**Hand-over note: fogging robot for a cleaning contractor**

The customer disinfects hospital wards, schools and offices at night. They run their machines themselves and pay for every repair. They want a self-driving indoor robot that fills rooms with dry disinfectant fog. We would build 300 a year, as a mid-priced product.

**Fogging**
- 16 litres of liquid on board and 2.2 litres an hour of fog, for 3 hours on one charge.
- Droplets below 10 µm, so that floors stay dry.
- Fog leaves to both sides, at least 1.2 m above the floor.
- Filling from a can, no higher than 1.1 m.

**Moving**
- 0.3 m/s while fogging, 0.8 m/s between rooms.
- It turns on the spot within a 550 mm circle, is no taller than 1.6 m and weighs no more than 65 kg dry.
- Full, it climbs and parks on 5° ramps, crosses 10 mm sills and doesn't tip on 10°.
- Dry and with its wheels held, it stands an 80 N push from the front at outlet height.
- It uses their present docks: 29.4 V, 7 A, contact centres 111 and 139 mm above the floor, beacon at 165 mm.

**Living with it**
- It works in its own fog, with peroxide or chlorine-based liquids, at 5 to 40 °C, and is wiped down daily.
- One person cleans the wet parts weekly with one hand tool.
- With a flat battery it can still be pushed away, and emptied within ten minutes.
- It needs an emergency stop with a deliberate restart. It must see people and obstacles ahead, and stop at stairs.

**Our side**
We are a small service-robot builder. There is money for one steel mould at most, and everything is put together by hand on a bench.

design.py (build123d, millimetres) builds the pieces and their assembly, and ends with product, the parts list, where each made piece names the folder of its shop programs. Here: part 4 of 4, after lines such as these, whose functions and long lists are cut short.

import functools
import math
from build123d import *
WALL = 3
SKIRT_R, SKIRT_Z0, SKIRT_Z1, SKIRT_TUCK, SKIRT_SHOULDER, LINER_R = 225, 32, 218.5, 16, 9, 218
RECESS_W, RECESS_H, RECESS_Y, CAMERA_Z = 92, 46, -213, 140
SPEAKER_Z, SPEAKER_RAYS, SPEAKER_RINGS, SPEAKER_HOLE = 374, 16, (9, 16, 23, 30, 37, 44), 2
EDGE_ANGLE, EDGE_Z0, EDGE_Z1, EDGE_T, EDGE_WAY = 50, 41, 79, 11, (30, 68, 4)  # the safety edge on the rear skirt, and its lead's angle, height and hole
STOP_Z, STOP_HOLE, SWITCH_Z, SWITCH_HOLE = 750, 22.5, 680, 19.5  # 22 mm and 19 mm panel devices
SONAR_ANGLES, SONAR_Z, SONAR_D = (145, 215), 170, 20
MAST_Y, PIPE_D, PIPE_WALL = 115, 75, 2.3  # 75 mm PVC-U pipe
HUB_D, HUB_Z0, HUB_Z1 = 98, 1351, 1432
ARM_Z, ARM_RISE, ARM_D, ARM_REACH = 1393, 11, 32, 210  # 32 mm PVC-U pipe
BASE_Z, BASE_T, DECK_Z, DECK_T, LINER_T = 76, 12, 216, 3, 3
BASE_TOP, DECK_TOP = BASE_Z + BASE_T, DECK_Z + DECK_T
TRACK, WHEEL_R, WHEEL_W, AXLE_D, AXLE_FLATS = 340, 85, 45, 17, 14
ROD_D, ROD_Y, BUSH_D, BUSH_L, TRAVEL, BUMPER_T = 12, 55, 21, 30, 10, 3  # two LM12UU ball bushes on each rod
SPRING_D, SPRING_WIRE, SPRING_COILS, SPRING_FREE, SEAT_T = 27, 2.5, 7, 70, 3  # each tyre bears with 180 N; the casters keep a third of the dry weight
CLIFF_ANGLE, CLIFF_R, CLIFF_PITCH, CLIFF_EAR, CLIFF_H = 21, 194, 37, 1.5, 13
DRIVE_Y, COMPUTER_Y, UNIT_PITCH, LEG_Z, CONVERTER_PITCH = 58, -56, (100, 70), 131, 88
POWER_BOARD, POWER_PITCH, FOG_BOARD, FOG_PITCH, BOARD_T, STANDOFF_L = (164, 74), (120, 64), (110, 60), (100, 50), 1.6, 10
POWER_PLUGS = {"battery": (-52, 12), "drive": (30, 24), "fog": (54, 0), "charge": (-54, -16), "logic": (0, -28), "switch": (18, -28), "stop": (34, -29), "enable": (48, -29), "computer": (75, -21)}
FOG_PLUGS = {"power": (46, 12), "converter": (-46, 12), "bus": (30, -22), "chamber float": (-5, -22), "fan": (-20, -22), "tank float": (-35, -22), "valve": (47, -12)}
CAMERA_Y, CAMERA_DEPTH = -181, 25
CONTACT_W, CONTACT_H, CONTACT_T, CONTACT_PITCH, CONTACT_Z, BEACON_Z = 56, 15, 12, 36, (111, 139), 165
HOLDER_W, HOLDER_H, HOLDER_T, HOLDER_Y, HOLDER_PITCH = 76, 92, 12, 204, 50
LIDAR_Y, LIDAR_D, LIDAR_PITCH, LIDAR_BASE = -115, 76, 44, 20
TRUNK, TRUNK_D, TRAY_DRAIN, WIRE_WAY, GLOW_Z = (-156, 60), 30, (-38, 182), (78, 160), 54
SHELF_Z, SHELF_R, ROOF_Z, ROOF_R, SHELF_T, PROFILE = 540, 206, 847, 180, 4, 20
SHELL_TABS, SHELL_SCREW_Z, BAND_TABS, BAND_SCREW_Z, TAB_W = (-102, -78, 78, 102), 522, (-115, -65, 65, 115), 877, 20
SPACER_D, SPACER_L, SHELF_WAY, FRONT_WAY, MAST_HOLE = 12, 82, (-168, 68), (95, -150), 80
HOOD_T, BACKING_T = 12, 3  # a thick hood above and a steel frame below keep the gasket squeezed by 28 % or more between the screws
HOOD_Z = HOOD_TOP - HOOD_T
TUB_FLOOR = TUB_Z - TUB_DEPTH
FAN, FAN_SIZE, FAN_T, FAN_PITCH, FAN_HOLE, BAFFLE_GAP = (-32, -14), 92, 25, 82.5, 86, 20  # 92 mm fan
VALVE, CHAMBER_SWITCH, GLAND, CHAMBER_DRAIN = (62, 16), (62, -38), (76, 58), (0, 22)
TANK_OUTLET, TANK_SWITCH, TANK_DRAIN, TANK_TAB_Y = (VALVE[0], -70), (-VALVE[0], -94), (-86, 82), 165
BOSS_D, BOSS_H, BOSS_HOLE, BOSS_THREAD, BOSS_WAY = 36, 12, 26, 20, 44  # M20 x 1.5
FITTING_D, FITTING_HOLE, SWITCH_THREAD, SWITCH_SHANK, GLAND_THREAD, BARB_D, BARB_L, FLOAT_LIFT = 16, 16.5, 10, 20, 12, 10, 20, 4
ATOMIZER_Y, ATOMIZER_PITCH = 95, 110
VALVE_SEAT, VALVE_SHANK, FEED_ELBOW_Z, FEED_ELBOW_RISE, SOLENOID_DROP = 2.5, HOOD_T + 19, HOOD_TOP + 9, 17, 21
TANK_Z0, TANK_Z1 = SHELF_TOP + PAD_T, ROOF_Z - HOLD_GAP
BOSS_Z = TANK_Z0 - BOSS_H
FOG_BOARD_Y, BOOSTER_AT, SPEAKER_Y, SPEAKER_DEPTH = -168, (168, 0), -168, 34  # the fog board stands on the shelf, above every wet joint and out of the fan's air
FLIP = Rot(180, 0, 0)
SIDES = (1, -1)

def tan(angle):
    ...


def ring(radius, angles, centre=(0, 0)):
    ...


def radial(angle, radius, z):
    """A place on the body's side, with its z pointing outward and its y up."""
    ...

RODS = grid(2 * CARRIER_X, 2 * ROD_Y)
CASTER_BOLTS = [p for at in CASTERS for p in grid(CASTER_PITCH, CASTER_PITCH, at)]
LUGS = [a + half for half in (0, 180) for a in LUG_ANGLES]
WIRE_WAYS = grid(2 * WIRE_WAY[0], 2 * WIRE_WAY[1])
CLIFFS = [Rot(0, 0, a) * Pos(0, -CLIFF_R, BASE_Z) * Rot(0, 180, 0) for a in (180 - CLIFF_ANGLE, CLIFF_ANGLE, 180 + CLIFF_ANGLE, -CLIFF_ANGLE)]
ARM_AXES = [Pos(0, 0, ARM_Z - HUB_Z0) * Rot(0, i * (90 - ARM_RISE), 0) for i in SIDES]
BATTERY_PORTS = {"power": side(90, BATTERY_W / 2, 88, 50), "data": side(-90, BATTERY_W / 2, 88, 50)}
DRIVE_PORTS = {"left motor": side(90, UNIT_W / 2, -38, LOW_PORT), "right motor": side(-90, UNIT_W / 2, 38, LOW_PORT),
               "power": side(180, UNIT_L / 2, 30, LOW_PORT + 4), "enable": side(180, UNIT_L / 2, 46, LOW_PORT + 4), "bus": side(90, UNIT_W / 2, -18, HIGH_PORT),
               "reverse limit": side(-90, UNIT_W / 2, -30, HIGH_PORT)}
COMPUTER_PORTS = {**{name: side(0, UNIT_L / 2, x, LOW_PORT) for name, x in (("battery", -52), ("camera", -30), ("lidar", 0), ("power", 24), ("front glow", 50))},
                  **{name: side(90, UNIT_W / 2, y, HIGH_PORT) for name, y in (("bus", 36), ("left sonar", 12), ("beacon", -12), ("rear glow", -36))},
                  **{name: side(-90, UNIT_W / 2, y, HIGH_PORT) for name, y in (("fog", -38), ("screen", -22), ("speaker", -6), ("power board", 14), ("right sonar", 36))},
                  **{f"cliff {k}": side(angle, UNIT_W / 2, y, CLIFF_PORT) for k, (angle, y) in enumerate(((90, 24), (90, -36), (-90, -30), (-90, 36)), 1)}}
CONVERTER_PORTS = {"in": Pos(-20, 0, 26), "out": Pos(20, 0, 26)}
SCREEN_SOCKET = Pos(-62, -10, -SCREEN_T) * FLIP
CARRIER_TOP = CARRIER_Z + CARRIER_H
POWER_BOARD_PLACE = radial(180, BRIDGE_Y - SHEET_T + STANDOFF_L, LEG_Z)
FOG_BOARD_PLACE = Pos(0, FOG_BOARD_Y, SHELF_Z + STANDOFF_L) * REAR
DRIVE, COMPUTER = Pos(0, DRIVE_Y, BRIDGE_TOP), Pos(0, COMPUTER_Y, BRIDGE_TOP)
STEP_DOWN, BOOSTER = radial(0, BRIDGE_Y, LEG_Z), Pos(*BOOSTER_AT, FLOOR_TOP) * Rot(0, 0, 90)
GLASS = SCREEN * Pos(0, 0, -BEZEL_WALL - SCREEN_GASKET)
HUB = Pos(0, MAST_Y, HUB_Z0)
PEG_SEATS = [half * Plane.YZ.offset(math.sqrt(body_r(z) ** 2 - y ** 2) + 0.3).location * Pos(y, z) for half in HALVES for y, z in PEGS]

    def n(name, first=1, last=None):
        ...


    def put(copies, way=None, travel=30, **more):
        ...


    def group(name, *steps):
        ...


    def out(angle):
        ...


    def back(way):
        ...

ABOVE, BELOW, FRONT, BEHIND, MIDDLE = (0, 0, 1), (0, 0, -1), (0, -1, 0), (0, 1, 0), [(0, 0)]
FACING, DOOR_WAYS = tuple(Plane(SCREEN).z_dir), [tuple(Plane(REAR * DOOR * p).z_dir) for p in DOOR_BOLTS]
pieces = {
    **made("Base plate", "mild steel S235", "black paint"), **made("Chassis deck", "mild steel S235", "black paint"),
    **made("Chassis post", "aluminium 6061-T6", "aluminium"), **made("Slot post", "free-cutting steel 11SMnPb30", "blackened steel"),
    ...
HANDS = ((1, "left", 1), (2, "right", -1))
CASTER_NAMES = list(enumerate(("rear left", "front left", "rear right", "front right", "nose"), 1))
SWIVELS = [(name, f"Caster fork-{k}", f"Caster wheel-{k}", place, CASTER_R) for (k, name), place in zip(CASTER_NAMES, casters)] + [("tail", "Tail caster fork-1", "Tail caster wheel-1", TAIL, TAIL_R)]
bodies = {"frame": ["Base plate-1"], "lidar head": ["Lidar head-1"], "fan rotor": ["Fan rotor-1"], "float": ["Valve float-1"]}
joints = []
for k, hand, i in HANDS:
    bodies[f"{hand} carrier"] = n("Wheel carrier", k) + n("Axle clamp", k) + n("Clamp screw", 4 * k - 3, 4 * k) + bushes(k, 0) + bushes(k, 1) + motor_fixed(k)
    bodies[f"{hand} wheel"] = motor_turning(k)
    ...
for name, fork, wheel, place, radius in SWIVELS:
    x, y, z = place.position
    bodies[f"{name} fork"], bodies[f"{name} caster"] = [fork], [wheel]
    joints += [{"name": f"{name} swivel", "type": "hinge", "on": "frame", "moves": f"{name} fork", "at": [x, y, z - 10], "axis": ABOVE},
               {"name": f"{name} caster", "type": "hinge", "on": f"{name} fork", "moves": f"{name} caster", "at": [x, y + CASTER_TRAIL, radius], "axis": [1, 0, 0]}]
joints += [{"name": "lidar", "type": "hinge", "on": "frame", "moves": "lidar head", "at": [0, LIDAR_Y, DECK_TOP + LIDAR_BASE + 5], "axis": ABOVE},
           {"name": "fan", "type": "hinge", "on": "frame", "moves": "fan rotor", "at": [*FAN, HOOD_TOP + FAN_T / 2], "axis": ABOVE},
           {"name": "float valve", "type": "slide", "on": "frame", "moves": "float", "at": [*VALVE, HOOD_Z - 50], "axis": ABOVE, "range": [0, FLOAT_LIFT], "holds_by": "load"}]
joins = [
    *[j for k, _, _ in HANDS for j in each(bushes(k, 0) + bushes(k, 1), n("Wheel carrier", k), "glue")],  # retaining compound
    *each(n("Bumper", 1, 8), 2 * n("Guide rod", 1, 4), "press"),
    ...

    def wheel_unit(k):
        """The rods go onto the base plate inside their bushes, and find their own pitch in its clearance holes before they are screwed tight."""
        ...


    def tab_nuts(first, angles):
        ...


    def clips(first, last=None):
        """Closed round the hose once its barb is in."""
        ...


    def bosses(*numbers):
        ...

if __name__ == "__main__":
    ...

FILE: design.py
    def grommets(*numbers):
        return [put(n("Peg grommet", k), Plane(PEG_SEATS[k - 1]).z_dir, 10) for k in numbers]

    # Service, with the robot standing: each skirt comes off after two screws at its sides. Fuses and battery plug lie behind the rear one.
    # With both release levers lifted it is pushed away by hand, with or without power.
    # Tank and chamber each empty without power through a hose plugged into their coupling; the tank's lies behind the service door, and takes about five minutes.
    # For the weekly cleaning the mast is unlocked and raised by 50, and the funnel comes out through the door: a hand then reaches all six discs and the float valve.
    order = [
        put(["Base plate-1"]), put(n("Wire grommet", 1, 4) + ["Base grommet-1"], ABOVE), put(n("Cliff sensor", 1, 4), BELOW), put(n("Cliff screw", 1, 8), BELOW),
        *[put(n("Caster plate", k) + n("Caster fork", k) + n("Caster wheel", k), BELOW) for k, _ in CASTER_NAMES], put(n("Caster screw", 1, len(CASTER_BOLTS)), BELOW),
        group("tail", put(["Tail caster stem-1", "Tail caster fork-1", "Tail caster wheel-1"]), put(["Tail spacer-1"], ABOVE, 35)), put(["@tail"], BELOW),
        put(n("Chassis post", 1, 6), ABOVE), put(n("Base screw", 1, 6), BELOW),
        wheel_unit(1), put(["@wheel unit 1"], ABOVE, 220), wheel_unit(2), put(["@wheel unit 2"], ABOVE, 220), put(n("Base screw", 7, 10), BELOW),
        put(n("Bumper", 5, 8), ABOVE, 90), put(n("Spring", 1, 4), ABOVE, 100), put(n("Spring guide", 1, 4), ABOVE, 90),
        group("battery", put(["Battery-1"]), put(["Foam pad-3"], FRONT), put(["Foam pad-4"], BEHIND)), put(["@battery"], ABOVE, 150),
        group("bridge", put(["Battery bridge-1"]), put(n("Bridge nut", 1, 2), BEHIND, 10), put(n("Standoff", 1, 4), FRONT, 15), put(["Motor drive-1", "Computer-1"], ABOVE),
              put(n("Unit screw", 1, 8), BELOW), put(n("Foam pad", 1, 2), BELOW), put(["Logic converter-1"], FRONT), put(n("Converter screw", 1, 2), FRONT),
              put(["Power board-1"], BEHIND), put(n("Board screw", 1, 4), BEHIND)),
        put(["@bridge"], ABOVE, 150), put(n("Bridge screw", 1, 4), ABOVE),
        group("camera", put(["Sensor bracket-1"]), put(["Depth camera-1"], FRONT), put(n("Sensor screw", 1, 2), BEHIND)), put(["@camera"], FRONT, 60), put(n("Bracket screw", 1, 2), ABOVE),
        group("contacts", put(["Contact holder-1"]), put(n("Charging contact", 1, 2), BEHIND), put(n("Contact sleeve", 1, 2), FRONT), put(n("Ring terminal", 1, 2), FRONT), put(n("Contact screw", 1, 4), FRONT), put(["Beacon receiver-1"], FRONT),
              put(["Receiver nut-1"], BEHIND)),
        put(["@contacts"], BEHIND), put(n("Holder screw", 1, 2), BELOW),
        group("deck", put(["Chassis deck-1"]), *tab_nuts(9, SHELL_TABS), put(n("Slot post", 1, 4), ABOVE), put(n("Deck screw", 11, 14), BELOW), put(["Lidar base-1", "Lidar head-1"], ABOVE),
              put(n("Lidar screw", 1, 4), BELOW), put(["Cable grommet-1", "Deck grommet-1"], ABOVE)),
        put(["@deck"], ABOVE), put(n("Deck screw", 1, 10), ABOVE), put(["Lower liner-1"], ABOVE, 70), put(n("Liner screw", 1, 4), ABOVE),
        group("sprayer base", put(["Sprayer plate-1"]), put(n("Plate nut", 1, 6), BELOW), put(n("Lower upright", 1, 4), ABOVE), put(n("Frame screw", 1, 4), BELOW), put(["Cable grommet-2"], ABOVE),
              put(["Upper liner-1"], BELOW), put(n("Liner screw", 5, 8), BELOW), put(["Drip tray-1"], ABOVE), put(n("Sealing washer", 3, 4), ABOVE), put(n("Tray screw", 1, 2), ABOVE), put(["Bulkhead barb-1"], ABOVE, 50),
              put(["Fitting nut-1"], BELOW, 40), put(["Tray hose-1"], BELOW), *clips(5), put(["Fog converter-1", "Sensor bracket-2"], ABOVE), put(n("Fog converter screw", 1, 2) + n("Bracket screw", 3, 4), ABOVE),
              put(["Speaker-1"], FRONT), put(n("Sensor screw", 3, 4), BEHIND)),
        put(["@sprayer base"], ABOVE, 220), put(n("Frame screw", 5, 8), ABOVE),
        group("hood", put(["Mist hood-1"]), put(["Valve body-1", "Valve float-1"], BELOW, 50), put(["Chamber switch-1"], BELOW),
              put(["Fitting nut-2", "Float switch nut-1", "Cable gland-1"], ABOVE, 40), put(["Feed elbow-1"], ABOVE), put(["Fan frame-1", "Fan rotor-1"], ABOVE), put(n("Fan screw", 1, 4), ABOVE, 75),
              put(n("Baffle spacer", 1, 4), BELOW), put(["Fan baffle-1"], BELOW), put(n("Hood nut", 1, 4), BELOW)),
        group("funnel", put(["Hood outlet-1"]), put(["Pipe seal-1"], ABOVE), put(["Port seal-1"], BELOW)),
        group("chamber", put(["Fog chamber-1"]), put(["Backing frame-1"], BELOW, 110), put(["Drain boss-1"], BELOW), put(["Drain elbow-1"], BELOW), put(["Overflow pipe-1"], ABOVE, 150), put(["Fitting nut-4"], BELOW, 40), put(["Duckbill-1"], BELOW),
              put(["Atomizer-1"], ABOVE, 110), put(n("Sealing washer", 1, 2), BELOW),
              put(n("Atomizer screw", 1, 2), BELOW), put(["Hood gasket-1"], ABOVE), put(n("Gasket spacer", 1, 10), ABOVE), put(["@hood"], ABOVE, 90), put(n("Hood washer", 1, 6), ABOVE),
              put(n("Hood screw", 1, 6), ABOVE), put(["Drain hose-1"], BEHIND), *clips(3)),
        group("shelf", put(["Tank shelf-1"]), *tab_nuts(1, SHELL_TABS), put(n("Standoff", 5, 8), BELOW), put(n("Spacer post", 1, 4), BELOW), put(n("Spacer screw", 1, 4), ABOVE),
              put(["Tank pad-1"] + n("Shelf grommet", 1, 2), ABOVE), put(n("Upper upright", 1, 4), ABOVE), put(n("Frame screw", 9, 12), BELOW), put(["@chamber"], BELOW, 90), put(n("Hanger screw", 1, 4), BELOW, 35)),
        put(["@shelf"], ABOVE, 260), put(n("Frame screw", 13, 16), ABOVE), put(["Fitting nut-3"], ABOVE), put(["Drain coupling-1"], BEHIND, 50), *clips(4),
        group("tank", put(["Tank-1"]), put(n("Tank boss", 1, 3), BELOW), put(["Tank switch-1"], BELOW, 60)),
        put(["@tank"], ABOVE, 350), put(["Solenoid valve-1"], path=[[0, 0, -BOSS_H - 3], [0, -150, 0]]), put(["Feed hose-1"], (1, 0, 0), BARB_L + 1), *clips(1, 2),
        put(["Drain elbow-2"], path=[[0, 0, -BOSS_H - 3], [0, -45, 0], [-150, 0, -40]]), put(["Tank hose-1"], BEHIND, 80), put(["Fitting nut-5"], BELOW), put(["Drain coupling-2"], BEHIND, 50), *clips(6, 7),
        put(["Fog board-1"], ABOVE), put(n("Board screw", 5, 8), ABOVE),
        group("top", put(["Top plate-1"]), *tab_nuts(5, BAND_TABS), put(n("Spacer post", 5, 9), ABOVE), put(n("Spacer screw", 5, 9), BELOW),
              put(n("Foam pad", 5, 6), BELOW), put(n("Foam pad", 7, 8), BELOW), put(["Touch screen-1"], FACING), put(n("Screen screw", 1, 4), back(FACING)), put(["Screen gasket-1"], FACING)),
        put(["@top"], ABOVE, 300), put(n("Frame screw", 17, 20), ABOVE),
        group("collar", put(["Mast collar-1"]), put(["Pipe seal-2"], BELOW), put(["Pipe seal-3"], ABOVE)), put(["@collar"], ABOVE, 50), put(n("Collar screw", 1, 3), ABOVE, 60),
        group("front skirt", put(["Front skirt-1"]), *[put(n("Skirt lug", k), back(out(LUGS[k - 1]))) for k in range(1, 5)], put(["Sensor window-1", "Glow strip-1"], BEHIND), *bosses(2, 3)),
        put(["@front skirt"], FRONT, 240),
        group("rear skirt", put(["Rear skirt-1"]), *[put(n("Skirt lug", k), back(out(LUGS[k - 1]))) for k in range(5, 9)], put(["Glow strip-2"], FRONT),
              *bosses(1, 4), put(["Safety edge-1"], BEHIND), *[put(n("Sonar", k), out(a)) for k, a in enumerate(SONAR_ANGLES, 1)]),
        put(["@rear skirt"], BEHIND, 240), *[put(n("Skirt screw", k), out(a), 25) for k, a in enumerate(SHELL_TABS, 1)],
        group("front cover", put(["Front shell-1"]), put(["Screen bezel-1"], BEHIND, 90), *grommets(1, 2, 7, 8), put(["Seam seal-1"], (-1, 0, 0)), put(["Seam seal-2"], (1, 0, 0))),
        put(["@front cover"], FRONT, 240),
        group("rear cover", put(["Rear shell-1"]), *grommets(3, 4, 5, 6), put(["Stop button-1", "Power switch-1"], BEHIND, 50),
              put(["Stop button nut-1", "Power switch nut-1"], FRONT, 50), put(["Level window-1"], FRONT), *[put(n("Door insert", k), back(way)) for k, way in enumerate(DOOR_WAYS, 1)]),
        put(["@rear cover"], BEHIND, 240),
        *[put(n("Cover screw", k), out(a), 15) for k, a in enumerate(SHELL_TABS, 1)],
        put(["Band-1"], ABOVE, 220), *[put(n("Cover washer", k), out(a), 15) for k, a in enumerate(BAND_TABS, 1)], *[put(n("Cover screw", k), out(a), 15) for k, a in enumerate(BAND_TABS, 5)],
        put(["Neck gasket-1"], ABOVE), put(["Neck gasket-2"], ABOVE), group("lid", put(["Lid-1"]), put(["Lid seal-1"], ABOVE, 50)), put(["@lid"], ABOVE, 170),
        put(["Filler neck-1"], ABOVE, 50), put(n("Sealing washer", 5, 6), ABOVE), put(n("Lid screw", 1, 2), ABOVE),
        put(["Side panel-1"], (1, 0, 0), 80), put(["Side panel-2"], (-1, 0, 0), 80),
        put(["Strainer-1"], ABOVE, 90), group("cap", put(["Filler cap-1"]), put(["Cap seal-1"], BELOW)), put(["@cap"], ABOVE, 40),
        put(["@funnel"], path=[[0, 0, HOOD_T + 5], [0, 180, 0]]),
        group("head", put(["Nozzle hub-1"]), *[put(n(name, k), Plane(p).z_dir, 40) for name in ("Nozzle sleeve", "Nozzle arm") for k, p in enumerate(ARM_AXES, 1)], put(["Mast-1"], BELOW, 40)),
        put(["@head"], ABOVE, 540), put(["Mast washer-1"], BEHIND), put(["Mast screw-1"], BEHIND),
        group("door", put(["Service door-1"]), put(["Door seal-1"], FRONT)), put(["@door"], BEHIND), *[put(n("Thumb screw", k), way, 15) for k, way in enumerate(DOOR_WAYS, 1)],
    ]

    def lead(d, *corners, start="frame", finish="black rubber"):
        """A cable along straight runs, bent at each corner to a little over three diameters."""
        points = [Vector(c) for c in corners]
        ways = [(b - a).normalized() for a, b in zip(points, points[1:])]
        through = [[start, points[0], ways[0]]]
        for corner, before, after in zip(points[1:], ways, ways[1:]):
            reach = 3.3 * d * tan(before.get_angle(after) / 2)
            through += [["frame", corner - before * reach, before], ["frame", corner + after * reach, after]]
        return {"d": d, "finish": finish, "through": through + [["frame", points[-1], ways[-1]]]}

    def twin(*corners, finish):
        """The two wires of a switch, or the two pairs of a double one, side by side."""
        return [lead(1.6, *[Vector(c) + Vector(i, i, i) * 0.7 for c in corners], finish=finish) for i in SIDES]

    def heavy(across, *corners):
        """Plus and minus of 12 AWG, side by side."""
        return [lead(3.8, *[Vector(c) + Vector(across) * 2 * i for c in corners], finish=colour) for i, colour in zip(SIDES, (RED, "black rubber"))]

    def plug(place, straight, seat=1):
        """A lead's end in its socket, and its first corner."""
        return [(place * Pos(0, 0, z)).position for z in (seat, straight)]

    def power(name, straight):
        return plug(POWER_BOARD_PLACE * Pos(*POWER_PLUGS[name], BOARD_T), straight)

    def fog(name, z):
        return plug(FOG_BOARD_PLACE * Pos(*FOG_PLUGS[name], BOARD_T), z - SHELF_Z - STANDOFF_L - BOARD_T)

    def computer(name, straight):
        return plug(COMPUTER * COMPUTER_PORTS[name], straight)

    def drive(name, straight):
        return plug(DRIVE * DRIVE_PORTS[name], straight)

    def lane(hole, k, *heights):
        """One of six places side by side in a grommet."""
        return [(*ring(8, [60 * k], hole)[0], z) for z in heights]

    def climb(k, z0, z1):
        """From the chassis up through deck, sprayer plate and shelf."""
        return [*lane(TRUNK, k, z0, 420), *lane(SHELF_WAY, k, 500, z1)]

    def to_rear(k, z, end):
        return [*climb(k, 198, z), (-150, 125, z), (-120, 150, z), (-75, end[1], z), (*end, z)]

    def to_fog_board(k, z0, z1, name):
        return [*climb(k, z0, z1), (-168, -92, z1), (-118, -156, z1), *fog(name, z1)[::-1]]

    def from_fog_board(name, k, z1, z0):
        """Over the board and down through the shelf, so that no drip can run along it to the plug."""
        return [*fog(name, z1), *lane(FRONT_WAY, k, z1, z0)]

    def through_base(k, side, z0, z1):
        """One of two places side by side in a grommet of the base plate."""
        x, y = WIRE_WAYS[k - 1]
        return [(x + math.copysign(1.4, x) * side, y, z) for z in (z0, z1)]

    def cliff_lead(k, *corners):
        """From the sensor's inner side, up through the base plate, to the computer."""
        low = BASE_Z - CLIFF_H / 2 - 2
        return lead(2.5, *[(CLIFFS[k - 1] * Pos(0, y, BASE_Z - low)).position for y in (6.5, 13)], *through_base(k, -1, low, 98), *corners, finish=GREY)

    def to_skirt(angle, radius, z):
        return [(*ring(r, [angle])[0], z) for r in (radius - 20, radius)]

    def motor_lead(hand, i):
        """Out of the hollow axle and through a loop that takes up the suspension's travel."""
        cable = lead(6, (i * (TRACK / 2 - 10), 0, WHEEL_R), (i * 80, 0, WHEEL_R), (i * 80, 0, 146), (i * 130, 0, 146), *drive(f"{hand} motor", 65)[::-1], start=f"{hand} carrier")
        for point in cable["through"][1:3]:
            point[0] = f"{hand} carrier"
        del cable["through"][3]
        return cable

    RED, ORANGE, GREY = "#b3261e rubber", "#d9771e rubber", "grey rubber"
    # Rails
    #   battery 25.2 V, 30 A main fuse: battery lead to the power board. The dock's 29.4 V 7 A comes in through a 10 A fuse and a diode, so the contacts are dead.
    #   logic 25.2 V, 3 A fuse, through the power switch: the logic converter (12 V 5 A, loaded with 37 W), the stop loop and the computer's start output, 2.4 A at most. No other current passes the switch.
    #   switched 25.2 V, behind the stop relay and precharged through 22 ohm: the motor drive (16 A at most) and, through a 10 A fuse, the fog board.
    #   12 V: the computer, which feeds screen and glow strips, and at 5 V lidar, camera, sonars, cliff sensors and beacon receiver, and drives the speaker.
    #   48 V 4 A: the fog converter, switched by the fog board, to the atomizer.
    # Stop
    #   One contact of the button opens the drive's enable input, which slows the wheels. The other drops a self-holding relay, and the stop relay half a second later.
    #   Without the switched rail the brakes close and the solenoid valve shuts. Nothing restarts until the button is freed and the operator resets on the screen.
    #   The computer reads both contacts and the switched rail; it ends the fog at once, and refuses the reset if they disagree.
    #   The safety edge opens the drive's reverse limit: it stops backing at once, and may still pull away forward. A cliff sensor that loses the floor stops it through the computer.
    # Drivers and inputs
    #   hub motors, with Hall sensors, encoders, brakes and release switches: the motor drive, one hybrid lead each; CAN from the computer. It won't run with a release lever lifted.
    #   The drive ramps at 0.5 m/s2 and stops at 1.6; the brakes give 1.7 at most, and hold the full robot on 7 degrees. None of these lifts a caster.
    #   fan, solenoid valve and both float switches: the fog board; RS-485 from the computer. The chamber's upper float also breaks the valve's current.
    #   battery gauge (charge, current, temperature), dock voltage, lidar, camera, sonars, cliff sensors, beacon, screen: the computer.
    # On each board no lead fits another's socket: they differ in series, pin count or sex.
    # Leads end in keyed plugs and are tied to posts and uprights; plugs, ties and the slack for taking off a cover are not drawn
    cables = [
        *heavy(ABOVE, *plug(Pos(0, 0, BASE_TOP) * BATTERY_PORTS["power"], 30), (100, 164, 138), *power("battery", 36)[::-1]),
        lead(3, *plug(Pos(0, 0, BASE_TOP) * BATTERY_PORTS["data"], 16), (-86, -88, 165), (-80, -125, 188), *computer("battery", 20)[::-1], finish=GREY),
        lead(4, *power("computer", 22), (-76, 151, 179), (-80, -48, 179), *computer("power board", 20)[::-1], finish=GREY),
        *heavy((1, 0, 0), *power("drive", 38), *drive("power", 58)[::-1]),
        lead(2.5, *power("enable", 24), *drive("enable", 47)[::-1], finish="#d9b41e rubber"),
        *[motor_lead(hand, i) for _, hand, i in HANDS],
        *[lead(3.5, (-6, HOLDER_Y - 2.5, z), (10, 192, z), (54 + 2 * i, 192, 115), power("charge", 20)[0] + Vector(2 * i, 0, 0), finish=colour)
          for z, i, colour in zip(CONTACT_Z, SIDES, ("black rubber", RED))],
        lead(4, *power("logic", 30), (-92, 158, 112), (-92, -135, 115), (-48, -164, LEG_Z), *plug(STEP_DOWN * CONVERTER_PORTS["in"], 20)[::-1], finish=ORANGE),
        lead(4, *plug(STEP_DOWN * CONVERTER_PORTS["out"], 20), *computer("power", 59)[::-1], finish=ORANGE),
        lead(3, *computer("bus", 18), *drive("bus", 18)[::-1], finish=GREY),
        lead(3, *computer("lidar", 13), (0, LIDAR_Y - 3, DECK_TOP), finish=GREY),
        lead(4, *computer("camera", 88), (-30, CAMERA_Y - 12, CAMERA_Z + 12.5), finish=GREY),
        lead(2.5, *computer("front glow", 45), (82, -150, 188), *through_base(2, 1, 125, GLOW_Z + 5), to_skirt(31, SKIRT_R - 7, GLOW_Z + 5)[1]),
        lead(2.5, *computer("rear glow", 34), (99, 110, 204), (112, 176, 190), (108, 176, 104), *through_base(1, 1, 104, GLOW_Z + 5), to_skirt(149, SKIRT_R - 7, GLOW_Z + 5)[1]),
        cliff_lead(1, (94, 184, 98), (94, 184, 182), (84, 120, 176), (84, -12, 176), *computer("cliff 1", 19)[::-1]),
        cliff_lead(2, (82, -140, 112), (82, -140, 186), *computer("cliff 2", 17)[::-1]),
        cliff_lead(3, (-94, 184, 98), (-108, 164, 120), (-88, 110, 166), (-88, -12, 172), *computer("cliff 3", 23)[::-1]),
        cliff_lead(4, (-98, -146, 104), (-98, -146, 186), *computer("cliff 4", 33)[::-1]),
        lead(2.5, *drive("reverse limit", 18), (-83, 178, 199), (-104, 178, 180), (-104, 176, 102), *through_base(3, 1, 102, EDGE_WAY[1]), *to_skirt(180 + EDGE_WAY[0], SKIRT_R, EDGE_WAY[1]), finish="#d9b41e rubber"),
        lead(2.5, *computer("beacon", 29), (94, 110, 200), (0, 180, 190), (0, 180, BEACON_Z), (0, HOLDER_Y - 2, BEACON_Z), finish=GREY),
        *[lead(3, *computer(f"{hand} sonar", 24), (i * 89, 90, 197), *plug(radial(a, SKIRT_R - 22, SONAR_Z) * FLIP, 30, 0)[::-1], finish=GREY) for (_, hand, i), a in zip(HANDS, SONAR_ANGLES)],
        lead(6, *power("fog", 34), (-100, 160, 182), (-112, 104, 182), *to_fog_board(3, 182, 600, "power"), finish=RED),
        lead(4, *computer("fog", 68), *to_fog_board(1, 197, 585, "bus"), finish=GREY),
        lead(3, *computer("speaker", 28), (-96, -25, 206), (-150, -20, 190), *lane(TRUNK, 0, 190, 340), (-128, -60, 340), (-70, -135, SPEAKER_Z), (0, -140, SPEAKER_Z), (0, SPEAKER_Y, SPEAKER_Z)),
        lead(4, *computer("screen", 82), *climb(5, 197, 766), (-185, 0, 766), (-165, -95, 766), (-130, -143, 755), *plug(GLASS * SCREEN_SOCKET, 24)[::-1], finish=GREY),
        lead(4, *power("stop", 40), (-90, 168, 150), (-112, 112, 198), *to_rear(4, STOP_Z, (-10.5, 176)), finish="#d9b41e rubber"),
        *twin(*power("switch", 36), (-84, 163, 150), (-108, 100, 198), *to_rear(2, SWITCH_Z, (-8.5, 185)), finish=ORANGE),
        lead(5, *from_fog_board("converter", 1, 590, 335), (130, -75, 335), *plug(BOOSTER * CONVERTER_PORTS["in"], 31)[::-1], finish=RED),
        lead(5, *plug(BOOSTER * CONVERTER_PORTS["out"], 206), (*GLAND, 510), (*GLAND, 430), (66, ATOMIZER_Y - 32, 395), (66, ATOMIZER_Y - 32, TUB_FLOOR + WALL + 39)),
        lead(3, *from_fog_board("fan", 5, 595, 472), (FAN[0], -110, 472), (FAN[0], FAN[1] - FAN_SIZE / 2, 472)),
        lead(3, *from_fog_board("valve", 3, 615, BOSS_Z - SOLENOID_DROP), (TANK_OUTLET[0] + 14, TANK_OUTLET[1] - 35, BOSS_Z - SOLENOID_DROP)),
        *twin(*from_fog_board("chamber float", 0, 605, 492), (32, -110, 492), (32, CHAMBER_SWITCH[1], 492), (*CHAMBER_SWITCH, 492), (*CHAMBER_SWITCH, HOOD_Z + SWITCH_SHANK), finish=GREY),
        *twin(*from_fog_board("tank float", 4, 580, 482), (*TANK_SWITCH, 482), (*TANK_SWITCH, BOSS_Z - 8), finish=GREY),
    ]

    product = {
        "name": "Dry-fog disinfection robot",
        "yearly": 300,
        "pieces": pieces,
        "bodies": bodies,
        "joins": joins,
        "joints": joints,
        "stops": [{"joint": f"{hand} suspension", "at": lift, "between": between} for k, hand, _ in HANDS
                  for lift, between in ((-TRAVEL, n("Wheel carrier", k) + n("Bumper", 2 * k - 1)), (TRAVEL, n("Guide bush", 2 * k - 1) + n("Bumper", 2 * k + 3)))]
        + [{"joint": "float valve", "at": lift, "between": ["Valve float-1", "Valve body-1"]} for lift in (0, FLOAT_LIFT)],
        "springs": [{"copy": f"Spring-{k}", "from": ["left carrier" if x > 0 else "right carrier", [x, y, CARRIER_TOP]], "to": ["frame", [x, y, DECK_Z - SEAT_T]]} for k, (x, y) in enumerate(RODS, 1)],
        "drives": [*[{"joint": f"{hand} wheel", "by": n("Motor stator", k) + n("Motor rotor", k), "rated": 5, "peak": 12, "speed": 540, "brake": True} for k, hand, _ in HANDS],
                   {"joint": "lidar", "by": ["Lidar base-1", "Lidar head-1"], "rated": 0.005, "peak": 0.01, "speed": 3600},
                   {"joint": "fan", "by": ["Fan frame-1", "Fan rotor-1"], "rated": 0.008, "peak": 0.015, "speed": 18000}],
        "rolls": {"along": FRONT, "wheels": [[f"{hand} wheel", f"Tyre-{k}"] for k, hand, _ in HANDS] + [[f"{name} caster", wheel] for name, _, wheel, *_ in SWIVELS]},
        "tools": [{"on": "Tank-1", "at": [0, 0, (TANK_Z0 + TANK_Z1) / 2], "payload_kg": 16}],
        "carries": [{"on": ["Tank-1"], "newtons": 160}],
        "cables": cables,
        "order": order,
        "show": [{"light": True, "move": {"lidar": 720, "fan": 1440, "float valve": FLOAT_LIFT}, "seconds": 1, "steady": True},
                 {"move": {"roll": 700, "lidar": 2520, "fan": 5040, "float valve": 0}, "seconds": 2.5},
                 {"move": {"lidar": 2880, "fan": 5760, **{f"{name} swivel": 180 for name, *_ in SWIVELS}}, "seconds": 0.5},
                 {"move": {"roll": 0, "lidar": 4680, "fan": 9360}, "seconds": 2.5}],
        "spec": {"grams": 50000, "size": [2 * SKIRT_R, None, 1450], "volts": 25.2, "watts": 235, "run_hours": 3,
                 "loads": [{"on": "Nozzle hub-1", "newtons": 80, "way": BEHIND, "at": [0, MAST_Y - HUB_D / 2, ARM_Z]}],
                 "flows": [{"of": "water", "bar": 0.04, "in": [*TANK_OUTLET, TANK_Z0 + 2], "out": [VALVE[0] + 11, VALVE[1], HOOD_Z - 18], "open": {"float valve": 0}, "shut": {"float valve": FLOAT_LIFT}, "bore": 2},
                           *[{"of": "air", "bar": 0.001, "in": [FAN[0], FAN[1] + 30, HOOD_Z - BAFFLE_GAP / 2], "out": list((HUB * p * Pos(0, 0, ARM_REACH - 5)).position), "bore": BAFFLE_GAP} for p in ARM_AXES]]},
    }
